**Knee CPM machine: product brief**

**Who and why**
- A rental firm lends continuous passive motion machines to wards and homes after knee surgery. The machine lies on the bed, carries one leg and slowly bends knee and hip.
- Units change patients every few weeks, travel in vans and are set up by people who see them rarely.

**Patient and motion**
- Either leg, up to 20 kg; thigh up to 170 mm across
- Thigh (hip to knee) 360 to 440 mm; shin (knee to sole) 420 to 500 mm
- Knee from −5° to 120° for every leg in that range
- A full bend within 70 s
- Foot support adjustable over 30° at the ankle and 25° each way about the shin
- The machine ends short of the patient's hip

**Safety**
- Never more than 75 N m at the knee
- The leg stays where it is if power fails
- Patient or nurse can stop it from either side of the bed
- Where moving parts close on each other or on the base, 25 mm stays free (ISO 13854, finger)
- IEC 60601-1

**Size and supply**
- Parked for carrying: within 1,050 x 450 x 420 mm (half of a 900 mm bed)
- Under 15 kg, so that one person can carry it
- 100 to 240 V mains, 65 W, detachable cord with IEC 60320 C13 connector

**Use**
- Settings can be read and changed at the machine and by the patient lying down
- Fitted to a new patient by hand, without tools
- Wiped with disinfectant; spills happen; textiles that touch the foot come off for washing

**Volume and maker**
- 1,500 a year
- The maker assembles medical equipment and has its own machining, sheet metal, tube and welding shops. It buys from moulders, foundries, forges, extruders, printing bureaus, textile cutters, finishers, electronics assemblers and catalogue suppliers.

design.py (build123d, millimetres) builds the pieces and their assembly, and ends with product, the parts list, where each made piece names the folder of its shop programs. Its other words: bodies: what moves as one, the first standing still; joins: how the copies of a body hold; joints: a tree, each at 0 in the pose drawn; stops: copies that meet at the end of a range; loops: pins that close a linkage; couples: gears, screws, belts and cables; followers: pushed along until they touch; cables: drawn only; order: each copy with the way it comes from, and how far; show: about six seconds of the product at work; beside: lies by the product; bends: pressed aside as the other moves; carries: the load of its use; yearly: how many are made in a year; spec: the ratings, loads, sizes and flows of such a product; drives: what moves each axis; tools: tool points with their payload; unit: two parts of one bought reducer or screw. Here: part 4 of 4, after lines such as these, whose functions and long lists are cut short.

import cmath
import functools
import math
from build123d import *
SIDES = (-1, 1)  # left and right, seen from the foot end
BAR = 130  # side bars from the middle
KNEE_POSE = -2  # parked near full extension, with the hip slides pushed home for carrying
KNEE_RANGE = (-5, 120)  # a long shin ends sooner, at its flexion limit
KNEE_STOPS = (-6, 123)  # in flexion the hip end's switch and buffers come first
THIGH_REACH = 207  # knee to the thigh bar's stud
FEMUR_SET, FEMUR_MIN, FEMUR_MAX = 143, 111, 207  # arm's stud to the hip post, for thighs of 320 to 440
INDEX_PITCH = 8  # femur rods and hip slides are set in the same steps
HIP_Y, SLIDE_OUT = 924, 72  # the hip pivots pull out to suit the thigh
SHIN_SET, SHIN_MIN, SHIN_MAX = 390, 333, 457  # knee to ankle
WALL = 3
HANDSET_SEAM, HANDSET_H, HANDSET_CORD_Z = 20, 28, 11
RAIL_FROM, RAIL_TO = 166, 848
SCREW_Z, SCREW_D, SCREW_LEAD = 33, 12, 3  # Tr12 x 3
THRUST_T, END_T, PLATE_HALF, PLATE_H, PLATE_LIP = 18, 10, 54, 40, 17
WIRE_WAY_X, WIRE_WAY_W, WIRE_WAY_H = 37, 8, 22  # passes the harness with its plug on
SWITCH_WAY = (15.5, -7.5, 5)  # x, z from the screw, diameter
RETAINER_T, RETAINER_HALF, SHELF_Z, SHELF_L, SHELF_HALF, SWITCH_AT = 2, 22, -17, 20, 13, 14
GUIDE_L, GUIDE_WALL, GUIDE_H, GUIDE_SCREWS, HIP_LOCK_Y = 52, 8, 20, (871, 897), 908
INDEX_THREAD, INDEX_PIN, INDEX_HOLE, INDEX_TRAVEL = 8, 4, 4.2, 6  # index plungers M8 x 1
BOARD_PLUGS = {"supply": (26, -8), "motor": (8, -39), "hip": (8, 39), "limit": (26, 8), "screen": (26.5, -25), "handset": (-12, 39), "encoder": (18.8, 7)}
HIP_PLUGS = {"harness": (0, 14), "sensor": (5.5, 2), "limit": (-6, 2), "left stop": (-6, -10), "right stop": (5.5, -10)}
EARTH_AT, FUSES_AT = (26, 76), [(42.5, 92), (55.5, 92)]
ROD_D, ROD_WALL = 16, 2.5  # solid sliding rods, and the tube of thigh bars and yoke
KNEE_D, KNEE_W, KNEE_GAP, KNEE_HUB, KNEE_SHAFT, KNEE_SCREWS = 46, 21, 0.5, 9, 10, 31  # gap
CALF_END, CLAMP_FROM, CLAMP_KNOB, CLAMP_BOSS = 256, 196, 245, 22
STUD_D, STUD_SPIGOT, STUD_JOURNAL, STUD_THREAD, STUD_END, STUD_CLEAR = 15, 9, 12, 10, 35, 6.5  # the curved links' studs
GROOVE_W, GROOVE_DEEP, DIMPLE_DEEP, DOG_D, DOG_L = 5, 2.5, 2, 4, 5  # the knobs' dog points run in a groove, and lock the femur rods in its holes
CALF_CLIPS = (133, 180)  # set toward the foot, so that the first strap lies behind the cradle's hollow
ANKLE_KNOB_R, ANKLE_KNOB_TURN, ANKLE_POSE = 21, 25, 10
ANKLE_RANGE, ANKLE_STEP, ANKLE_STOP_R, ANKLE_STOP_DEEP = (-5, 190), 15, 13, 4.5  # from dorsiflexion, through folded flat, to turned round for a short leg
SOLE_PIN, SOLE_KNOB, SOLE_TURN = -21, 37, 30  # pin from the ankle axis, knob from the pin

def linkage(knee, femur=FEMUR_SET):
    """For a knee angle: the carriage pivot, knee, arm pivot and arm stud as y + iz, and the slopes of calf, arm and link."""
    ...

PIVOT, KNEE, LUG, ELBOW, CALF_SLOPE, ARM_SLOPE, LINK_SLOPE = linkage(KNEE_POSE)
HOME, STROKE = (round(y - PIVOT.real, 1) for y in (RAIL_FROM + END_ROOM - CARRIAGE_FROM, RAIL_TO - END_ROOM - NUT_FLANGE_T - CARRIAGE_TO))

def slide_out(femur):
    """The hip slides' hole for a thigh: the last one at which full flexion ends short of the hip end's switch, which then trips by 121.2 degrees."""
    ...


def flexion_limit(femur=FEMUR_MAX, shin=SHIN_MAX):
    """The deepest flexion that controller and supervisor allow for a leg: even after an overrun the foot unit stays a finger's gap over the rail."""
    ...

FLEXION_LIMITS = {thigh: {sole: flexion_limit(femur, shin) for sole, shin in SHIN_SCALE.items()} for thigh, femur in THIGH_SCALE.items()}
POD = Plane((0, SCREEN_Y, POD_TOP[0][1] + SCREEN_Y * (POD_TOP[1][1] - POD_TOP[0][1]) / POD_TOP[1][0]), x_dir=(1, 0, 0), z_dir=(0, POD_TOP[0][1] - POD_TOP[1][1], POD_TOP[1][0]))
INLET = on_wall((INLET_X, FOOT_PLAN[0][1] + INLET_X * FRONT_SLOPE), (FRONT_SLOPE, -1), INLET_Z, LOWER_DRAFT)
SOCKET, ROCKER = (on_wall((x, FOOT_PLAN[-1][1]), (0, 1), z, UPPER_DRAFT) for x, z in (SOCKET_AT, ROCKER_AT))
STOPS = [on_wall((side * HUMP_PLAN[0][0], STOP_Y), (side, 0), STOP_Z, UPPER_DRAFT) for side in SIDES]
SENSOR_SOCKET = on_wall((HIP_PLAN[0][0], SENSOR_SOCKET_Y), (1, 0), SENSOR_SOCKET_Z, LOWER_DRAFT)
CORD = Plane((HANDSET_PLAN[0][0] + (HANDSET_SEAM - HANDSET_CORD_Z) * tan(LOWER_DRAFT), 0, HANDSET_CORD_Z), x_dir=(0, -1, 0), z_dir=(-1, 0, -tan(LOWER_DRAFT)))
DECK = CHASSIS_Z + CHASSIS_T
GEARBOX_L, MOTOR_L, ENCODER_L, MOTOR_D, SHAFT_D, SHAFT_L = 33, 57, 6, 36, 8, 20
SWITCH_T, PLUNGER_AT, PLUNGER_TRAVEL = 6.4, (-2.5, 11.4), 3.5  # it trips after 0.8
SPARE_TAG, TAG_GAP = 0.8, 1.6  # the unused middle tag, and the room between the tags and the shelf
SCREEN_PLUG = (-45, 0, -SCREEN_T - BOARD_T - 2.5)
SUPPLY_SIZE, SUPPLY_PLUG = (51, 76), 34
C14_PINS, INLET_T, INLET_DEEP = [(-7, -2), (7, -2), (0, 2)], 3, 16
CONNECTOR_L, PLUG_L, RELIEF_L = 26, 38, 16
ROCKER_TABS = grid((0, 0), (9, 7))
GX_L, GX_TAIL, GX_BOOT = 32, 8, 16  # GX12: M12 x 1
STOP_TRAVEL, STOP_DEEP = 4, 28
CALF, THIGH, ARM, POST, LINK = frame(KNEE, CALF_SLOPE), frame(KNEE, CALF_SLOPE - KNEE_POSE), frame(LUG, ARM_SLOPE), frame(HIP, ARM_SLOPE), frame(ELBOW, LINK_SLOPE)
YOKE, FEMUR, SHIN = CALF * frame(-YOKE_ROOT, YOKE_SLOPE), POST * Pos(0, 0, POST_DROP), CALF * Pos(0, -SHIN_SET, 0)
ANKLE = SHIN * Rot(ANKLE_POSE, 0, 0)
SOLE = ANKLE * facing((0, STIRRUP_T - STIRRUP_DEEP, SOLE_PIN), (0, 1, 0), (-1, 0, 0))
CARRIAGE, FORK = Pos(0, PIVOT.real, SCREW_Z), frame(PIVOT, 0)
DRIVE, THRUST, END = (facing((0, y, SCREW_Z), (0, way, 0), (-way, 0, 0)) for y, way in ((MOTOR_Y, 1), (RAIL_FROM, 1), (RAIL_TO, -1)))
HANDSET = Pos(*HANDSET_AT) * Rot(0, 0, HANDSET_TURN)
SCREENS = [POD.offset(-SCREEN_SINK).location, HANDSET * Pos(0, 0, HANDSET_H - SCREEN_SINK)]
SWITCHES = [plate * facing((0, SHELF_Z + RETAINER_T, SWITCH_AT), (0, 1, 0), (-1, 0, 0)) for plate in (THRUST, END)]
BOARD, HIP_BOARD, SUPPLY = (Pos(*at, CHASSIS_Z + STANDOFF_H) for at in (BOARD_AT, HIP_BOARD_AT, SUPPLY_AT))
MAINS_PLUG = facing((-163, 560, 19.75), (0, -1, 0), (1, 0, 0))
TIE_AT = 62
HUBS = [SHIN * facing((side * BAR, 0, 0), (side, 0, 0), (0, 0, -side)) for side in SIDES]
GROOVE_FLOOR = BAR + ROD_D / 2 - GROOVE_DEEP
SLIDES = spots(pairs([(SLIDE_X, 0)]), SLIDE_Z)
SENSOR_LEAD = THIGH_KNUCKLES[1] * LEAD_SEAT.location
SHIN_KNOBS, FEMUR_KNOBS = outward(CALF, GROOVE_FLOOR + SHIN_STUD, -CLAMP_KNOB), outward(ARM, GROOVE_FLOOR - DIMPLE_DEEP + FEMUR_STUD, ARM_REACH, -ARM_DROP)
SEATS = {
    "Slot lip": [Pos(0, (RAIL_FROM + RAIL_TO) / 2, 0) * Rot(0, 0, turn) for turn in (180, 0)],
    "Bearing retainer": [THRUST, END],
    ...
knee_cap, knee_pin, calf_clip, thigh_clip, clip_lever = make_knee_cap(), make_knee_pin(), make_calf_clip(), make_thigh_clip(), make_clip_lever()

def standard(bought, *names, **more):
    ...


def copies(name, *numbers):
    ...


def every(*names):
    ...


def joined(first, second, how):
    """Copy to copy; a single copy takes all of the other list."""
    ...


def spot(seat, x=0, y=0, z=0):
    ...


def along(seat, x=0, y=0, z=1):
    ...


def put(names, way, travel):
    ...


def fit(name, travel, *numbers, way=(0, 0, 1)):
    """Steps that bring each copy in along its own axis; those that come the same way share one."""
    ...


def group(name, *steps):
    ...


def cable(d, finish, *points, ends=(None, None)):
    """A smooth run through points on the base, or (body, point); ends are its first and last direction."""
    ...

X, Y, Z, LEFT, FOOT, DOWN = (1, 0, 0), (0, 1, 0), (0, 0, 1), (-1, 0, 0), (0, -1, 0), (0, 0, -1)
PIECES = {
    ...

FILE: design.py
    **standard("BEARING 608", "Bearing outer ring", "Bearing inner ring"),
    **standard("ISO4035 M8x1", "Bearing nut"),
    **standard("ISO4035 M10x1", "Link nut", finish="brass"),
    **standard("ISO7040 M6", "Pivot nut"),
    **standard("ISO4032 M4", "Earth nut"),
    **standard("ISO4032 M3", "Inlet nut"),
    **standard("ISO7089 M6", "Pivot washer", "Sole washer"),
    **standard("ISO7380 M3x6", "Fuse holder screw"),
    **standard("ISO7380 M3x8", "Retainer screw", "Motor screw", "Board screw"),
    **standard("ISO7380 M4x6", "Pad screw"),
    **standard("ISO7380 M4x10", "Pillar screw"),
    **standard("ISO7380 M4x12", "Shoe screw"),
    **standard("ISO7380 M6x12", "Ankle screw"),
    **standard("ISO7380 M6x25", "Stud screw"),
    **standard("ISO4762 M2x8", "Switch screw"),
    **standard("ISO4762 M5x20", "End plate screw"),
    **standard("ISO4762 M5x30", "Thrust plate screw"),
    **standard("ISO10642 M3x10", "Inlet screw"),
    **standard("ISO10642 M3x12", "Nut screw"),
    **standard("ISO10642 M4x10", "Rail screw", "Guide screw"),
    **standard("ISO4026 M4x6", "Coupling screw"),
    **standard("TAPPING 2.9x8", "Screen screw"),
    **standard("TAPPING 2.9x9.5", "Cap screw", "Handset screw"),
    **standard("TAPPING 2.9x13", "Clip screw"),
    **standard("TAPPING 3.5x13", "Case screw"),
    **standard("DIN6799 8", "Knee clip"),
    **standard("DIN1587 M6", "Sole cap nut"),
    **standard("CLINCH M6", "Sole knob nut"),
    **standard("STUD M6x20", "Sole pivot stud"),
    **standard("STANDOFF M3x12", "Standoff"),
    **standard("STUD M4x12", "Earth stud"),
    **standard("FOOT 20x3", "Rubber foot"),
}

HANDS = ("left", "right")
SHIN_CLAMPS, FEMUR_CLAMPS, ANKLE_PINS, HIP_PINS = ([f"{hand} {name}" for hand in HANDS] for name in ("shin knob", "femur knob", "ankle lock", "hip lock"))
BODIES = {
    "base": ["Rail-1"],
    "screw": every("Lead screw", "Motor shaft", "Coupling", "Coupling disc", "Coupling driven hub", "Coupling screw", "Bearing inner ring", "Bearing spacer", "Bearing nut"),
    "carriage": [*every("Carriage", "Lead nut", "Nut screw", "Guide shoe", "Shoe screw"), "Long bush-1"],
    "calf": [
        *every("Yoke", "Clevis cheek", "Yoke clamp", "Clamp screw", "Calf bar", "Arm lug", "Calf knuckle", "Calf clip", "Calf strap", "Calf cradle", "Knee pin", "Knee shim", "Knee clip", "Sensor rotor", "Yoke pivot screw", "Arm pivot screw", "Arm washer", "Pivot washer", "Pivot nut"),
        *[copy for name in ("Knee cap", "Long spring pin", "Short spring pin") for copy in copies(name, 1, 2)],
        *[copy for name in ("Cap screw", "Clip lever", "Clip screw", "Clip key", "Lever pin") for copy in copies(name, 1, 2, 3, 4)],
    ],
    "thigh": [
        *every("Thigh bar", "Thigh bow", "Link stud", "Stud screw", "Thigh knuckle", "Sensor knuckle", "Thigh clip", "Thigh strap", "Thigh cradle", "Angle sensor", "Sensor cord bush", "Tube plug", "Cable tie"),
        *[copy for name in ("Knee cap", "Link nut", "Short spring pin") for copy in copies(name, 3, 4)],
        *[copy for name in ("Cap screw", "Clip lever", "Clip screw", "Clip key", "Lever pin") for copy in copies(name, 5, 6, 7, 8)],
    ],
    "arms": [*every("Left support arm", "Right support arm", "Clamp stud", "Arm bush"), *copies("Link nut", 1, 2)],
    "posts": [*every("Hip post", "Femur rod"), *copies("Long bush", 2, 3), *copies("Short spring pin", 5, 6)],
    "links": every("Curved link", "Link bush"),
    "slides": [*every("Hip slide", "Hip axle", "Hip pivot screw", "Slide plug"), *copies("Short spring pin", 7, 8)],
    "shin": [*every("Shin rod", "Ankle hub", "Ankle stop pin", "Ankle washer", "Ankle screw"), *copies("Index plunger", 1, 2), *copies("Long spring pin", 3, 4)],
    "stirrup": ["Stirrup-1"],
    "foot": [*every("Footplate", "Sole pad", "Boot", "Instep strap", "Toe strap", "Strap binding", "Tape pad", "Footplate backing", "Sole pivot stud", "Sole knob nut", "Sole cap nut", "Sole knob stud", "Sole washer", "Sole spacer"), "Star knob-5"],
    **{name: [f"Star knob-{n}", stud] for n, (name, stud) in enumerate(zip(SHIN_CLAMPS + FEMUR_CLAMPS, every("Shin knob stud", "Femur knob stud")), 1)},
    **{name: [knob] for name, knob in zip(ANKLE_PINS + HIP_PINS, every("Index knob"))},
    "rocker": ["Switch rocker-1"],
    "left stop": ["Stop head-1"],
    "right stop": ["Stop head-2"],
    "foot plunger": ["Limit plunger-1"],
    "hip plunger": ["Limit plunger-2"],
}

CLIPS, CLIP_BARS = every("Calf clip", "Thigh clip"), 2 * every("Calf bar") + 2 * every("Thigh bar")
# Thread locker is not listed: it holds the bearing nut, the link nuts, the sole's cap nut, the buffers, and the coupling, nut, shoe, clamp, stud, ankle and hip pivot screws
JOINS = [
    *joined(every("Rubber foot"), ["Foot housing lower-1", "Hip housing lower-1"], "glue"),
    *joined([*every("Standoff")[:-2], "Earth stud-1"], ["Foot chassis-1"], "press"),  # self-clinching
    *joined(every("Standoff")[-2:], ["Hip chassis-1"], "press"),
    *joined(every("Slot lip"), ["Rail-1"], "glue"),
    ["Screen surround-1", "Foot housing upper-1", "glue"],
    ["Screen surround-1", "Screen glass-1", "glue"],
    ["Handset film-1", "Handset upper-1", "glue"],
    ["Handset film-1", "Screen glass-2", "glue"],
    *joined(every("Screen gasket"), every("Screen glass"), "glue"),
    ["Mains switch-1", "Foot housing upper-1", "snap"],
    ["Sensor cord bush-1", "Sensor knuckle-1", "snap"],
    ["Handset cord bush-1", "Handset lower-1", "snap"],
    ["Plug boot-1", "Handset plug-1", "press"],
    ["Cord connector-1", "Mains inlet-1", "press"],  # plugged in by hand
    ["Bearing inner ring-3", "Lead screw-1", "press"],  # a push fit: the journal floats endwise in this ring
    *joined(every("Wire bush", "Harness bush"), 2 * every("Thrust plate", "End plate"), "press"),
    *joined(every("Long bush"), every("Carriage", "Hip post"), "press"),
    *joined(every("Guide shoe"), ["Carriage-1"], "press"),
    *joined(every("Arm bush"), 2 * every("Left support arm", "Right support arm"), "press"),
    *joined(every("Link bush"), 2 * every("Curved link"), "press"),
    *joined(every("Clevis cheek"), ["Yoke-1"], "weld"),
    *joined(every("Yoke clamp"), every("Calf bar"), "glue"),
    *joined(every("Arm lug"), every("Calf bar"), "weld"),
    *joined(every("Clamp stud"), every("Left support arm", "Right support arm"), "weld"),
    *joined(every("Hip axle"), every("Hip slide"), "weld"),
    *joined(every("Clip key"), CLIP_BARS, "weld"),
    *joined(every("Thigh bar"), ["Thigh bow-1"], "weld"),
    *joined(every("Long spring pin"), every("Calf bar", "Shin rod"), "press"),
    *joined(every("Short spring pin"), every("Yoke", "Yoke", "Thigh bar", "Femur rod", "Hip slide"), "press"),
    *joined(every("Knee pin"), every("Calf knuckle"), "press"),  # knurled
    *joined(every("Ankle stop pin"), every("Ankle hub"), "press"),
    *joined(every("Tube plug", "Slide plug"), every("Thigh bar", "Hip slide"), "press"),
    ["Cable tie-1", "Thigh bar-2", "clamp"],
    *joined(CLIPS, CLIP_BARS, "clamp"),
    *joined(every("Lever pin"), CLIPS, "press"),
    *joined(every("Calf strap", "Thigh strap"), every("Calf cradle", "Thigh cradle"), "glue"),
    *joined(every("Sole pivot stud", "Sole knob nut"), ["Footplate backing-1"], "press"),  # self-clinching
    *joined(every("Tape pad"), ["Footplate-1"], "glue"),
    *joined(every("Tape pad"), every("Boot", "Instep strap", "Toe strap"), "sew"),
    *joined(copies("Tape pad", 1, 2), ["Sole pad-1"], "sew"),
    ["Boot-1", "Sole pad-1", "sew"],
    *joined(every("Strap binding"), ["Toe strap-1"], "sew"),
]

def hinge(name, on, moves, seat, **more):
    return {"name": name, "type": "hinge", "on": on, "moves": moves, "at": spot(seat), "axis": list(X), **more}


def slide(name, on, moves, at, axis, limits, **more):
    return {"name": name, "type": "slide", "on": on, "moves": moves, "at": at, "axis": axis, "range": limits, **more}


def knob(name, on, seat, turns):
    return {"name": name, "type": "screw", "on": on, "moves": name, "at": spot(seat), "axis": along(seat), "pitch": 1, "range": [0, 360 * turns], "comes_out": True}


LOCKS = [
    *[knob(name, "calf", seat, CLAMP_BOSS + BAR - GROOVE_FLOOR - DOG_L) for name, seat in zip(SHIN_CLAMPS, SHIN_KNOBS)],
    *[knob(name, "arms", seat, STUD_END + BAR - GROOVE_FLOOR + DIMPLE_DEEP - DOG_L) for name, seat in zip(FEMUR_CLAMPS, FEMUR_KNOBS)],
    *[slide(name, "shin" if name in ANKLE_PINS else "base", name, spot(seat), along(seat), [0, INDEX_TRAVEL]) for name, seat in zip(ANKLE_PINS + HIP_PINS, SEATS["Index knob"])],
]
OPEN = {**dict.fromkeys(SHIN_CLAMPS, 360), **dict.fromkeys(FEMUR_CLAMPS, 360 * DIMPLE_DEEP), **dict.fromkeys(ANKLE_PINS + HIP_PINS, INDEX_TRAVEL)}


def undone(*names):
    return {name: OPEN[name] for name in names}


BENT, FOLDED = 200, 128  # the carriage's place while the thigh is set; the ankle's angle where the folded footplate lies on the foot housing
JOINTS = [
    # From switch to switch, which the longest thigh can reach with its hip slides one hole short of their end. The controller ends each stroke by the knee's angle sensor; 2 degrees on, the supervisor drops the relay.
    # With the hip slides in their hole, the hip end's switch and buffers end flexion before the knee's lugs meet. The lugs hold the 60 N m that the supervisor allows, at 30 MPa of shear.
    slide("carriage", "base", "carriage", spot(CARRIAGE), list(Y), [HOME, STROKE], after={**undone(*FEMUR_CLAMPS, *HIP_PINS), "femur": FEMUR_MAX - FEMUR_SET, "hip slide": FEMUR_MAX - FEMUR_SET}),
    hinge("screw", "base", "screw", DRIVE, axis=list(Y)),
    hinge("yoke", "carriage", "calf", FORK),
    hinge("knee", "calf", "thigh", CALF, range=[KNEE_POSE - stop for stop in KNEE_STOPS[::-1]], after={"femur": 0, "hip slide": 0}),
    hinge("arm", "calf", "arms", ARM),
    hinge("link", "arms", "links", LINK),
    # Femur rods and hip slides are set with the knee bent: the slides go out by 32 for the shortest thigh, 40 for this one and 72 for the longest. In another hole angle and count disagree, and no treatment starts.
    slide("femur", "arms", "posts", spot(FEMUR), along(FEMUR, 0, 1, 0), [FEMUR_MIN - FEMUR_SET, FEMUR_MAX - FEMUR_SET], holds_by=["Femur knob stud-2", "Femur rod-2"], after={**undone(*FEMUR_CLAMPS), "carriage": BENT, "hip slide": 0}),
    slide("hip slide", "base", "slides", spot(SLIDES[1], 0, HIP_LOCK_Y), list(Y), [0, SLIDE_OUT], holds_by=["Index knob-4", "Hip slide-2"], after={**undone(*HIP_PINS), "carriage": BENT, "femur": 0}),
    # Knee to sole 376 to 500. For 250 to 374 the foot unit goes in the other way up, with the stirrup swung round and the footplate on its outer face.
    # The scales' readings are entered before each treatment, the shin's rounded up, and pick the flexion limit; until then both chips take the longest leg. A rise of 30 N over the last stroke's thrust reverses the drive.
    slide("shin", "calf", "shin", spot(SHIN), along(SHIN, 0, -1, 0), [SHIN_MIN - SHIN_SET, SHIN_MAX - SHIN_SET], holds_by=["Shin knob stud-2", "Shin rod-2"], after=undone(*SHIN_CLAMPS)),
    hinge("ankle", "shin", "stirrup", ANKLE, range=[ANKLE_RANGE[0] - ANKLE_POSE, FOLDED - ANKLE_POSE], holds_by=["Index knob-2", "Stirrup-1"], after=undone(*ANKLE_PINS)),
    hinge("foot", "stirrup", "foot", SOLE, axis=along(SOLE), range=[-SOLE_TURN, SOLE_TURN], holds_by=["Sole washer-1", "Stirrup-1"]),
    *LOCKS,
    hinge("mains", "base", "rocker", ROCKER.location, axis=along(ROCKER.location, -1, 0, 0), range=[0, 20]),
    *[slide(name, "base", name, spot(seat.location), along(seat.location, 0, 0, -1), [0, STOP_TRAVEL]) for name, seat in zip(("left stop", "right stop"), STOPS)],
    *[slide(name, "base", name, spot(seat, *PLUNGER_AT, SWITCH_T / 2), along(seat, 0, -1, 0), [0, PLUNGER_TRAVEL]) for name, seat in zip(("foot plunger", "hip plunger"), SWITCHES)],
]


def with_stud(grip, n, stud, k, travel):
    return put([f"{grip}-{n}", f"{stud}-{k}"], along(SEATS[grip][n - 1]), travel)


def rail_end(name, plate, seat, n, *bearings):
    """A bearing plate with its bearings, retainer, limit switch and buffers."""
    both = (2 * n - 1, 2 * n)
    return group(
        name,
        {"put": [plate]},
        *[put([f"Bearing outer ring-{k}", f"Bearing inner ring-{k}"], along(seat), 20) for k in bearings],
        *fit("Bearing retainer", 10, n),
        *fit("Retainer screw", 12, *both),
        *fit("Wire bush", 14, n),
        *fit("Harness bush", 14, n),
        put([f"Limit switch-{n}", f"Limit plunger-{n}"], along(seat), 25),
        *fit("Switch screw", 12, *both),
        *fit("Buffer", 14, *both),
    )


def buckles(numbers, way):
    """Each clip gets its lever and slides on its bar, over the weld pins."""
    steps = []
    for n in numbers:
        steps += [group(f"buckle {n}", {"put": [CLIPS[n - 1]]}, *fit("Clip lever", 25, n, way=Y), *fit("Lever pin", 35, n)), put([f"@buckle {n}"], way, 215), *fit("Clip screw", 15, n)]
    return steps


def knee_cap(n):
    return [*fit("Knee cap", 8, n), *fit("Cap screw", 12, 2 * n - 1, 2 * n)]


def support(n, arm):
    return [
        group(f"post {n}", {"put": [f"Hip post-{n}"]}, *fit("Long bush", 10, n + 1), put([f"Femur rod-{n}"], along(FEMUR, 0, -1, 0), 35), *fit("Short spring pin", 25, n + 4)),
        group(f"arm {n}", {"put": [arm]}, *fit("Clamp stud", 5, n), *fit("Arm bush", 8, n, n + 2), put([f"@post {n}"], along(FEMUR, 0, 1, 0), 210)),
        put([f"@arm {n}"], along(CALF, 0, 0, -1), 40),
        *fit("Arm washer", 5, n),
        *fit("Arm pivot screw", 45, n),
        *fit("Pivot washer", 14, n + 1),
        *fit("Pivot nut", 14, n + 1),
        group(f"link {n}", {"put": [f"Curved link-{n}"]}, *fit("Link bush", 5, n, n + 2)),
        put([f"@link {n}"], along(SEATS["Link stud"][n - 1]), 12),
        *fit("Link nut", 10, n, n + 2),
        with_stud("Star knob", n + 2, "Femur knob stud", n, 35),
    ]


def index_plunger(n):
    return put([f"Index plunger-{n}", f"Index knob-{n}"], along(SEATS["Index plunger"][n - 1]), 25)


def hip_slide_steps(n):
    return [
        group(f"hip slide {n}", {"put": [f"Hip slide-{n}"]}, put([f"Hip axle-{n}"], Z, 10), *fit("Slide plug", 10, n)),
        put([f"@hip slide {n}"], Y, 175),
        *fit("Short spring pin", 25, n + 6),
        index_plunger(n + 2),
    ]


CALF_DOWN, THIGH_UP, SOLE_UP, SOLE_DOWN = along(CALF, 0, -1, 0), along(THIGH, 0, 1, 0), along(SOLE), along(SOLE, 0, 0, -1)
FOOT_UNIT = [
    {"put": ["Stirrup-1"]},
    *[step for n in (1, 2) for step in (group(f"hub {n}", {"put": [f"Ankle hub-{n}"]}, *fit("Ankle stop pin", 8, n)), put([f"@hub {n}"], along(HUBS[n - 1]), 8))],
    *fit("Ankle washer", 5),
    *fit("Ankle screw", 14),
    *[index_plunger(n) for n in (1, 2)],
    put(every("Shin rod"), along(SHIN, 0, 1, 0), 30),
    *fit("Long spring pin", 28, 3, 4),
    group(
        "footplate",
        {"put": ["Footplate-1"]},
        group("backing", {"put": ["Footplate backing-1"]}, put(every("Sole pivot stud", "Sole knob nut"), SOLE_UP, 22)),
        put(["@backing"], SOLE_UP, 25),
        put(["Sole spacer-1"], SOLE_DOWN, 20),
        put(copies("Tape pad", 1, 2), SOLE_UP, 28),
        put(copies("Tape pad", 3, 4, 5, 6), SOLE_DOWN, 5),
        group("liner", {"put": ["Sole pad-1"]}, put(["Boot-1"], SOLE_UP, 5)),
        put(["@liner"], SOLE_UP, 45),
        group("toe strap", {"put": ["Toe strap-1"]}, {"put": every("Strap binding"), "in_place": "wound"}),
        {"put": ["Instep strap-1", "@toe strap"], "in_place": "wound"},
    ),
    put(["@footplate"], SOLE_UP, 40),
    *fit("Sole washer", 10),
    put(["Sole cap nut-1"], SOLE_DOWN, 10),
    with_stud("Star knob", 5, "Sole knob stud", 1, 20),
]
LEG_FRAME = [
    {"put": ["Thigh bow-1"]},
    *fit("Thigh bar", 12, way=X),
    *fit("Clip key", 5, 5, 6, 7, 8),
    *buckles((5, 6, 7, 8), THIGH_UP),
    *fit("Link stud", 5),
    *fit("Stud screw", 28),
    *fit("Tube plug", 12),
    put(every("Thigh knuckle", "Sensor knuckle"), along(THIGH, 0, -1, 0), 28),
    *fit("Short spring pin", 25, 3, 4),
    *[step for n in (1, 2) for step in (group(f"knuckle {n}", {"put": [f"Calf knuckle-{n}"]}, *fit("Knee pin", 45, n, way=DOWN), *knee_cap(n), *fit("Knee shim", 22, n)), put([f"@knuckle {n}"], LEFT, 35))],
    *[{"put": [copy], "path": [along(seat, -9.5, 0, 0), along(seat, 0, 0, 15)]} for copy, seat in zip(every("Knee clip"), SEATS["Knee clip"])],
    put(every("Angle sensor", "Sensor rotor"), X, 12),
    put(["Sensor cord bush-1"], along(SENSOR_LEAD), 10),
    *knee_cap(3),
    *knee_cap(4),
    {"put": ["Cable tie-1"], "in_place": "tied"},
    *[step for n in (1, 2) for step in (group(f"calf bar {n}", {"put": [f"Calf bar-{n}"]}, *fit("Arm lug", 10, n, way=DOWN), *fit("Clip key", 5, n, n + 2)), put([f"@calf bar {n}"], CALF_DOWN, 28))],
    *fit("Long spring pin", 28, 1, 2),
    *buckles((1, 2, 3, 4), CALF_DOWN),
    group("yoke", {"put": ["Yoke-1"]}, put(every("Clevis cheek"), along(YOKE, 0, -1, 0), 12), put(every("Yoke clamp"), along(YOKE, 0, 1, 0), 35), *fit("Short spring pin", 25, 1, 2)),
    put(["@yoke"], CALF_DOWN, 115),
    *fit("Clamp screw", 15),
    *support(1, "Left support arm-1"),
    *support(2, "Right support arm-1"),
    {"put": every("Calf strap", "Thigh strap"), "in_place": "threaded"},
    put(every("Calf cradle", "Thigh cradle"), Z, 80),
    group("foot unit", *FOOT_UNIT),
    put(["@foot unit"], CALF_DOWN, 215),
    *[with_stud("Star knob", n, "Shin knob stud", n, 22) for n in (1, 2)],
]
ORDER = [
    {"put": ["Rail-1"]},
    *[put([lip], Z, 5) for lip in every("Slot lip")],
    group("slide", {"put": ["Carriage-1"]}, *fit("Long bush", 10, 1), put(every("Lead screw", "Lead nut"), Y, 130), *fit("Nut screw", 15), *fit("Guide shoe", 10), *fit("Shoe screw", 15)),
    put(["@slide"], Y, 740),
    rail_end("foot end", "Thrust plate-1", THRUST, 1, 2, 1),
    put(["@foot end"], FOOT, 65),
    *fit("Thrust plate screw", 33),
    put(["Bearing spacer-1"], FOOT, 25),
    put(["Bearing nut-1"], FOOT, 20),
    rail_end("hip end", "End plate-1", END, 2, 3),
    put(["@hip end"], Y, 30),
    *fit("End plate screw", 23),
    put(every("Coupling", "Coupling disc", "Coupling driven hub"), FOOT, 14),
    *fit("Motor pillar", 12),
    group("gearmotor", {"put": ["Motor plate-1"]}, put(every("Gearbox", "Motor", "Motor shaft"), FOOT, 24), *fit("Motor screw", 12)),
    put(["@gearmotor"], FOOT, 24),
    *fit("Pillar screw", 13),
    *fit("Coupling screw", 10),
    group(
        "electrics",
        {"put": ["Foot chassis-1"]},
        put([*every("Standoff")[:-2], "Earth stud-1"], DOWN, 15),
        put(every("Main board", "Power supply", "Fuse holder"), Z, 10),
        put([*every("Board screw")[:-2], *every("Fuse holder screw")], Z, 12),
        put(["Earth tag-1"], Z, 12),
        put(["Earth washer-1"], Z, 12),
        put(["Earth nut-1"], Z, 12),
    ),
    group(
        "hip bracket",
        {"put": ["Hip chassis-1"]},
        put(every("Standoff")[-2:], DOWN, 15),
        put(every("Slide guide"), Z, 5),
        *fit("Guide screw", 12),
        *hip_slide_steps(1),
        *hip_slide_steps(2),
        put(["Hip board-1"], Z, 10),
        put(every("Board screw")[-2:], Z, 12),
    ),
    put(["@electrics"], DOWN, 45),
    put(["@hip bracket"], DOWN, 35),
    *fit("Rail screw", 12),
    group("foot tray", {"put": ["Foot housing lower-1"]}, put(["Mains inlet-1"], along(INLET.location), 28), *fit("Inlet screw", 13), *fit("Inlet nut", 6), put(copies("Rubber foot", 1, 2, 3, 4), DOWN, 5)),
    group("hip tray", {"put": ["Hip housing lower-1"]}, put(["Sensor socket-1"], along(SENSOR_SOCKET.location, 0, 0, -1), 12), *fit("Socket nut", 10, 2), put(copies("Rubber foot", 5, 6, 7, 8), DOWN, 5)),
    put(["@foot tray"], DOWN, 60),
    put(["@hip tray"], DOWN, 50),
    *fit("Pad screw", 10),
    group(
        "foot cover",
        {"put": ["Foot housing upper-1"]},
        put(["Screen surround-1"], along(POD.location), 5),
        group("screen", {"put": ["Screen glass-1", "Screen board-1"]}, *fit("Screen gasket", 6, 1)),
        put(["@screen"], along(POD.location, 0, 0, -1), 50),
        *fit("Screen screw", 9),
        put(["Handset socket-1"], along(SOCKET.location, 0, 0, -1), 12),
        *fit("Socket nut", 10, 1),
        put(every("Mains switch", "Switch rocker"), along(ROCKER.location), 25),
    ),
    group("hip cover", {"put": ["Hip housing upper-1"]}, *[put([f"Stop button-{n}", f"Stop head-{n}"], along(seat.location), 38) for n, seat in enumerate(STOPS, 1)], *fit("Stop nut", 33)),
    put(["@foot cover"], Z, 50),
    put(["@hip cover"], Z, 40),
    *fit("Case screw", 55),
    group("leg frame", *LEG_FRAME),
    put(["@leg frame"], Z, 60),
    *fit("Hip pivot screw", 30),
    put(["Yoke pivot screw-1"], X, 30),
    *fit("Pivot washer", 14, 1),
    *fit("Pivot nut", 14, 1),
    group(
        "handset",
        {"put": ["Handset upper-1"]},
        group("handset screen", {"put": ["Screen glass-2", "Screen board-2"]}, *fit("Screen gasket", 6, 2)),
        put(["@handset screen"], DOWN, 15),
        put(["Handset film-1"], Z, 5),
        group("handset back", {"put": ["Handset lower-1"]}, put(["Handset cord bush-1"], along(HANDSET * CORD.location), 10)),
        put(["@handset back"], DOWN, 15),
        *fit("Handset screw", 28),
    ),
    put(["@handset"], Z, 30),
    group("handset lead", {"put": ["Handset plug-1"]}, put(["Plug boot-1"], along(SOCKET.location), 10)),
    put(["@handset lead"], along(SOCKET.location), 12),
    put(["Sensor plug-1"], along(SENSOR_SOCKET.location), 12),
    put(["Cord connector-1"], along(INLET.location), 20),
    put(["Mains plug-1"], LEFT, 40),
]


def beside(seat, *offset):
    return tuple(spot(seat, *offset))


def plug(name, rise=12):
    """A socket on the main board, where its lead leaves."""
    return beside(BOARD, *BOARD_PLUGS[name], rise)


def hip_plug(name, x=0):
    return beside(HIP_BOARD, HIP_PLUGS[name][0] + x, HIP_PLUGS[name][1], 12)


def fuse_tab(n, y):
    return FUSES_AT[n][0], FUSES_AT[n][1] + y, DECK + 25


def rocker_tab(k):
    return beside(ROCKER.location, *ROCKER_TABS[k], -22)


def stop_tab(n, side):
    return beside(STOPS[n].location, 4 * side, 0, -STOP_DEEP - 6)


def to_switch(n, plate, thickness, side):
    """One of a limit switch's two wires, from behind its plate through the bush to its tag. The far one is tucked under the spare tag, which keeps it off the lead screw."""
    x, y = SWITCH_WAY[0] + 0.8 * side, SWITCH_WAY[1]
    return [beside(plate, x, y, -thickness - 2), beside(plate, x, y, RETAINER_T + 2), *[beside(plate, 8, y - 1.5, 6.5), beside(SWITCHES[n], SPARE_TAG, -5, TAG_GAP / 2)] * (side < 0), beside(SWITCHES[n], -8 * side, -6, 4.8)]


def tab(k):
    return beside(INLET.location, *C14_PINS[k], -INLET_DEEP - 8)


def on_floor(d, *points):
    return [(x, y, d / 2 + 0.1) for x, y in points]


def on(body, seat, *offset):
    return body, beside(seat, *offset)


INWARD = along(INLET.location, 0, 0, -1)
HANDSET_LOOPS = [(-226, -185), (-255, -174), (-254, -138), (-207, -81), (-164, -43), (-158, -22), (-182, -17), (-252, -33), (-309, -42), (-342, -28), (-330, -1), (-252, 16), (-191, 27), (-172, 46), (-185, 69), (-243, 87), (-316, 96), (-341, 109), (-331, 135), (-268, 160), (-204, 180)]
MAINS_LOOP = [(30, -33), (-30, -21), (-87, -8), (-128, 14), (-153, 44), (-166, 85), (-196, 264), (-203, 305), (-183, 373)]
COIL_FOOT = (190, 790, 13)
# Supply rails
#   100-240 V AC, 1 A: inlet, a fuse T 1.6 A and a pole of the rocker switch in each core, power supply; earth goes to a stud of its own on the chassis.
#   24 V, 2.7 A from the power supply: main board (fuse 3 A), through both stop buttons and the motor relay in series to the H bridge, which limits the motor to 1.67 A.
#   5 V, 1.2 A from the board's step-down converter: controller, supervisor, both screens, the encoder and the angle sensor.
# Loads and inputs
#   Motor, 1.4 A rated: H bridge, by the motor lead. It needs no brake: the Tr12 x 3 screw locks itself.
#   Motor relay, coil 24 V 8 mA: two transistors in series, one on the controller and one on the supervisor. Either chip drops it; each is tried before a treatment.
#   Current limit: set by the supervisor from the knee's angle, for 60 N m at most: 700 N near extension, 360 at 30 degrees, 235 at 60, 180 at 90 and 140 at 120. A leg of 20 kg asks 35 N m, 45 with friction.
#   Hall encoder on the motor: a counter input of each chip, by the encoder lead. Either stops the drive if knee angle and count disagree.
#   Angle sensor in the right knee: an analogue input of each chip, pulled out of range if its lead breaks; by the coiled cord, the GX12-3 socket, the hip board and the hip harness.
#   Limit switches, normally closed: each shuts its direction of the H bridge by a transistor, and has an input; by the limit lead and by the hip board and hip harness.
#   Stop buttons, normally closed: each plugs into the hip board, in a socket that takes no other lead; the hip harness runs from there through the rail's left channel.
#   Base screen and handset screen: a serial port each, by the screen lead and through the GX12-4 socket. There is no fan.
CABLES = [
    cable(6, "black rubber", beside(INLET.location, 0, 0, CONNECTOR_L + RELIEF_L), (88, -31, 12), (64, -38, 4), *on_floor(6, *MAINS_LOOP), (-168, 445, 8), beside(MAINS_PLUG, 0, 0, PLUG_L + RELIEF_L), ends=(along(INLET.location), Y)),
    cable(4, "#9aa09f rubber", beside(SCREENS[1], *SCREEN_PLUG), beside(HANDSET, -78, 0, HANDSET_CORD_Z), beside(HANDSET * CORD.location, 0, 0, 5), (-194, -160, 4), *on_floor(4, *HANDSET_LOOPS), (-170, 218, 4), (-158, 268, 16), (-128, 282, 38), (-102, 258, 53), beside(SOCKET.location, 0, 0, GX_L + GX_BOOT), beside(SOCKET.location, 0, 0, GX_L), ends=(None, along(SOCKET.location, 0, 0, -1))),
    cable(2.4, "brown plastic", tab(0), (74, 62, 22), (56, 74, 40), (44, 90, 47), fuse_tab(0, 9), ends=(INWARD, DOWN)),
    cable(2.4, "brown plastic", fuse_tab(0, 35), (50, 136, 52), (86, 148, 52), rocker_tab(2), ends=(Z, Y)),
    cable(2.4, "brown plastic", rocker_tab(3), (100, 135, 56), (102, 104, 48), (97, 89, 43), beside(SUPPLY, 4, -SUPPLY_PLUG, 12), ends=(FOOT, DOWN)),
    cable(2.4, "blue plastic", tab(1), (88, 64, 26), (70, 76, 42), (57, 91, 47), fuse_tab(1, 9), ends=(INWARD, DOWN)),
    cable(2.4, "blue plastic", fuse_tab(1, 35), (62, 131, 49), (98, 139, 48), rocker_tab(0), ends=(Z, Y)),
    cable(2.4, "blue plastic", rocker_tab(1), (110, 135, 56), (110, 98, 47), (96, 80, 44), beside(SUPPLY, -4, -SUPPLY_PLUG, 12), ends=(FOOT, DOWN)),
    cable(2.4, "#7fae2a plastic", tab(2), (80, 60, 19), (62, 65, 16), beside(Pos(*EARTH_AT, DECK) * Rot(0, 0, -20), 17, 0, 2.15), ends=(INWARD, None)),
    *[cable(2, colour, beside(SUPPLY, 2 * side, SUPPLY_PLUG, 12), (78, 152 + side, 46), (45, 141 + side, 57), (0, 134 + side, 57), (-45, 122 + side, 54), beside(BOARD, BOARD_PLUGS["supply"][0], BOARD_PLUGS["supply"][1] + 2 * side, 12), ends=(Z, DOWN)) for side, colour in zip(SIDES, ("black plastic", "red plastic"))],
    cable(3, "black plastic", plug("motor"), (-76, 70, 42), (-54, 45, 38), (-42, 20, 34), (-24, 12, 33), (-12, 15, SCREW_Z), ends=(Z, None)),  # two cores in one sheath
    cable(2.4, "grey plastic", plug("encoder"), (-66, 118, 44), (-52, 108, 44), (-38, 92, 41), (-25, 66, 40), (-23, 32, 40), (-17, 19, 42), beside(DRIVE, 7, 7, -GEARBOX_L - MOTOR_L - ENCODER_L / 2), ends=(Z, None)),
    cable(3, "grey plastic", plug("screen"), (-64, 91, 46), (-56, 88, 56), beside(SCREENS[0], *SCREEN_PLUG), ends=(Z, X)),
    cable(3, "grey plastic", plug("handset"), (-101, 158, 43), beside(SOCKET.location, 0, 0, -WALL - 10), ends=(Z, Y)),
    *[cable(1.5, colour, beside(BOARD, BOARD_PLUGS["limit"][0], BOARD_PLUGS["limit"][1] + side, 12), (-54, 127 + side, 39), (-40, 130 + side, 32), (-22, 136 + side, 28), *to_switch(0, THRUST, THRUST_T, side), ends=(Z, None)) for side, colour in zip(SIDES, ("black plastic", "white plastic"))],
    cable(5, "grey plastic", plug("hip"), (-78, 150, 47), (-64, 136, 48), (-46, 130, 40), *[(-WIRE_WAY_X, y, SCREW_Z - 3) for y in (146, 200, 800, RAIL_TO + END_T)], (-49, 872, 31), (-66, 868, 39), (-73, 852, 47), hip_plug("harness"), ends=(Z, DOWN)),
    *[cable(2.4, "red plastic", hip_plug("left stop", 2 * side), (-76, 821 + side, 45 + 2 * side), (-65, 819 + side, 48 + 2 * side), (-62, 808 - 3 * side, 48 + 2 * side), stop_tab(0, side), ends=(Z, None)) for side in SIDES],
    *[cable(2.4, "red plastic", hip_plug("right stop", 2 * side), (-64, 830, 49 + 1.3 * side), (-60, 858, 50 + 1.3 * side), (-36, 867, 50 + 1.3 * side), (36, 867, 50 + 1.3 * side), (60, 858, 50 + 1.3 * side), (61, 820, 50 + 1.3 * side), stop_tab(1, side), ends=(Z, None)) for side in SIDES],
    *[cable(1.5, colour, hip_plug("limit", side), (-81 + side, 842, 43), (-77 + side, 860, 34), (-60, 868 + side, 21), (0, 868 + side, 21), *to_switch(1, END, END_T, side), ends=(Z, None)) for side, colour in zip(SIDES, ("black plastic", "white plastic"))],
    cable(3, "grey plastic", hip_plug("sensor"), (-63, 842, 43), (-59, 862, 44), (-36, 868, 43), (56, 868, 42), (92, 853, 38), (108, 838, 32), (112, 818, 20), beside(SENSOR_SOCKET.location, 0, 0, -WALL - 10), ends=(Z, X)),
    cable(4, "black rubber", beside(SENSOR_SOCKET.location, 0, 0, GX_L), COIL_FOOT, ends=(X, FOOT)),
    cable(13, "black rubber", COIL_FOOT, (196, 752, 10), (188, 740, 30), (176, 754, 56), on("thigh", THIGH, BAR + 22, 90, -34), ends=(FOOT, None)),
    cable(4, "black rubber", on("thigh", THIGH, BAR + 22, 90, -34), on("thigh", THIGH, BAR + 4, TIE_AT + 10, -14), on("thigh", THIGH, BAR, TIE_AT - 6, -ROD_D / 2 - 4), on("thigh", THIGH, BAR + 13, 36, -34), on("thigh", SENSOR_LEAD, 0, -13, 22), on("thigh", SENSOR_LEAD, 0, 0, 5), on("thigh", SENSOR_LEAD, 0, 0, 10 - KNEE_D / 2)),
]

SHOW_FEMUR, SHOW_SHIN = FEMUR_SET + 4 * INDEX_PITCH, SHIN_SET + 20
PARKED, PATIENT = {"femur": 0, "hip slide": 0}, {"femur": SHOW_FEMUR - FEMUR_SET, "hip slide": slide_out(SHOW_FEMUR)}
STRAIGHT, FLEXED = (round(linkage(knee, SHOW_FEMUR)[0].real + PATIENT["hip slide"] - PIVOT.real) for knee in (KNEE_POSE, flexion_limit(SHOW_FEMUR, SHOW_SHIN)))

product = {
    "name": "Knee and hip CPM machine",
    "yearly": 1500,
    "pieces": PIECES,
    "bodies": BODIES,
    "joins": JOINS,
    "joints": JOINTS,
    "loops": [{"between": ["links", "thigh"], "at": spot(THIGH, 0, THIGH_REACH), "axis": list(X)}, {"between": ["posts", "slides"], "at": spot(POST), "axis": list(X)}],
    "couples": [{"follows": "screw", "drive": "carriage", "ratio": -360 / SCREW_LEAD, "between": ["Lead screw-1", "Lead nut-1"], "unit": True}],
    "followers": [{"joint": "foot plunger", "between": ["Limit plunger-1", "Carriage-1"], "toward": -1}, {"joint": "hip plunger", "between": ["Limit plunger-2", "Lead nut-1"], "toward": -1}],
    "drives": [{"joint": "carriage", "by": ["Gearbox-1", "Motor shaft-1"], "rated": 600, "peak": 700, "speed": 10}],  # 0.9 N m on a thread of 32% efficiency; the peak at 1.67 A
    "tools": [{"on": "Calf cradle-1", "at": spot(CALF, 0, -sum(CALF_CLIPS) / 2), "payload_kg": 20}],
    "stops": [
        *[{"joint": joint["name"], "at": end, "between": joint["holds_by"]} for joint in JOINTS if joint["name"] in ("femur", "shin") for end in joint["range"]],
        *[{"joint": "knee", "at": KNEE_POSE - stop, "between": ["Calf knuckle-1", "Thigh knuckle-1"]} for stop in KNEE_STOPS],
        {"joint": "hip slide", "at": 0, "between": ["Hip axle-2", "Slide guide-2"]},
        {"joint": "hip slide", "at": SLIDE_OUT, "between": ["Short spring pin-8", "Slide guide-2"]},
    ],
    "bends": [[lip, "Carriage-1"] for lip in every("Slot lip")],
    "carries": [{"on": ["Calf cradle-1"], "newtons": 90}, {"on": ["Thigh cradle-1"], "newtons": 110}],  # a leg of 20 kg
    "beside": ["Handset lower-1"],
    "cables": CABLES,
    "order": ORDER,
    "show": [
        {"move": {**PARKED, "carriage": BENT}, "seconds": 0.9},
        {"move": OPEN, "seconds": 0.3},
        {"move": {**PATIENT, "carriage": BENT, "shin": SHOW_SHIN - SHIN_SET, "ankle": ANKLE_STEP, "foot": 15}, "seconds": 0.8},
        {"move": dict.fromkeys(OPEN, 0), "seconds": 0.3},
        {"move": {**PATIENT, "carriage": FLEXED}, "seconds": 1.7},
        {"move": {**PATIENT, "carriage": STRAIGHT}, "seconds": 2.4},
    ],
    "spec": {"grams": 12000, "volts": 230, "watts": 65, "knee_degrees": list(KNEE_RANGE), "flexion_limit_by_thigh_and_shin": FLEXION_LIMITS, "flexion_limit_until_entered": flexion_limit()},
}
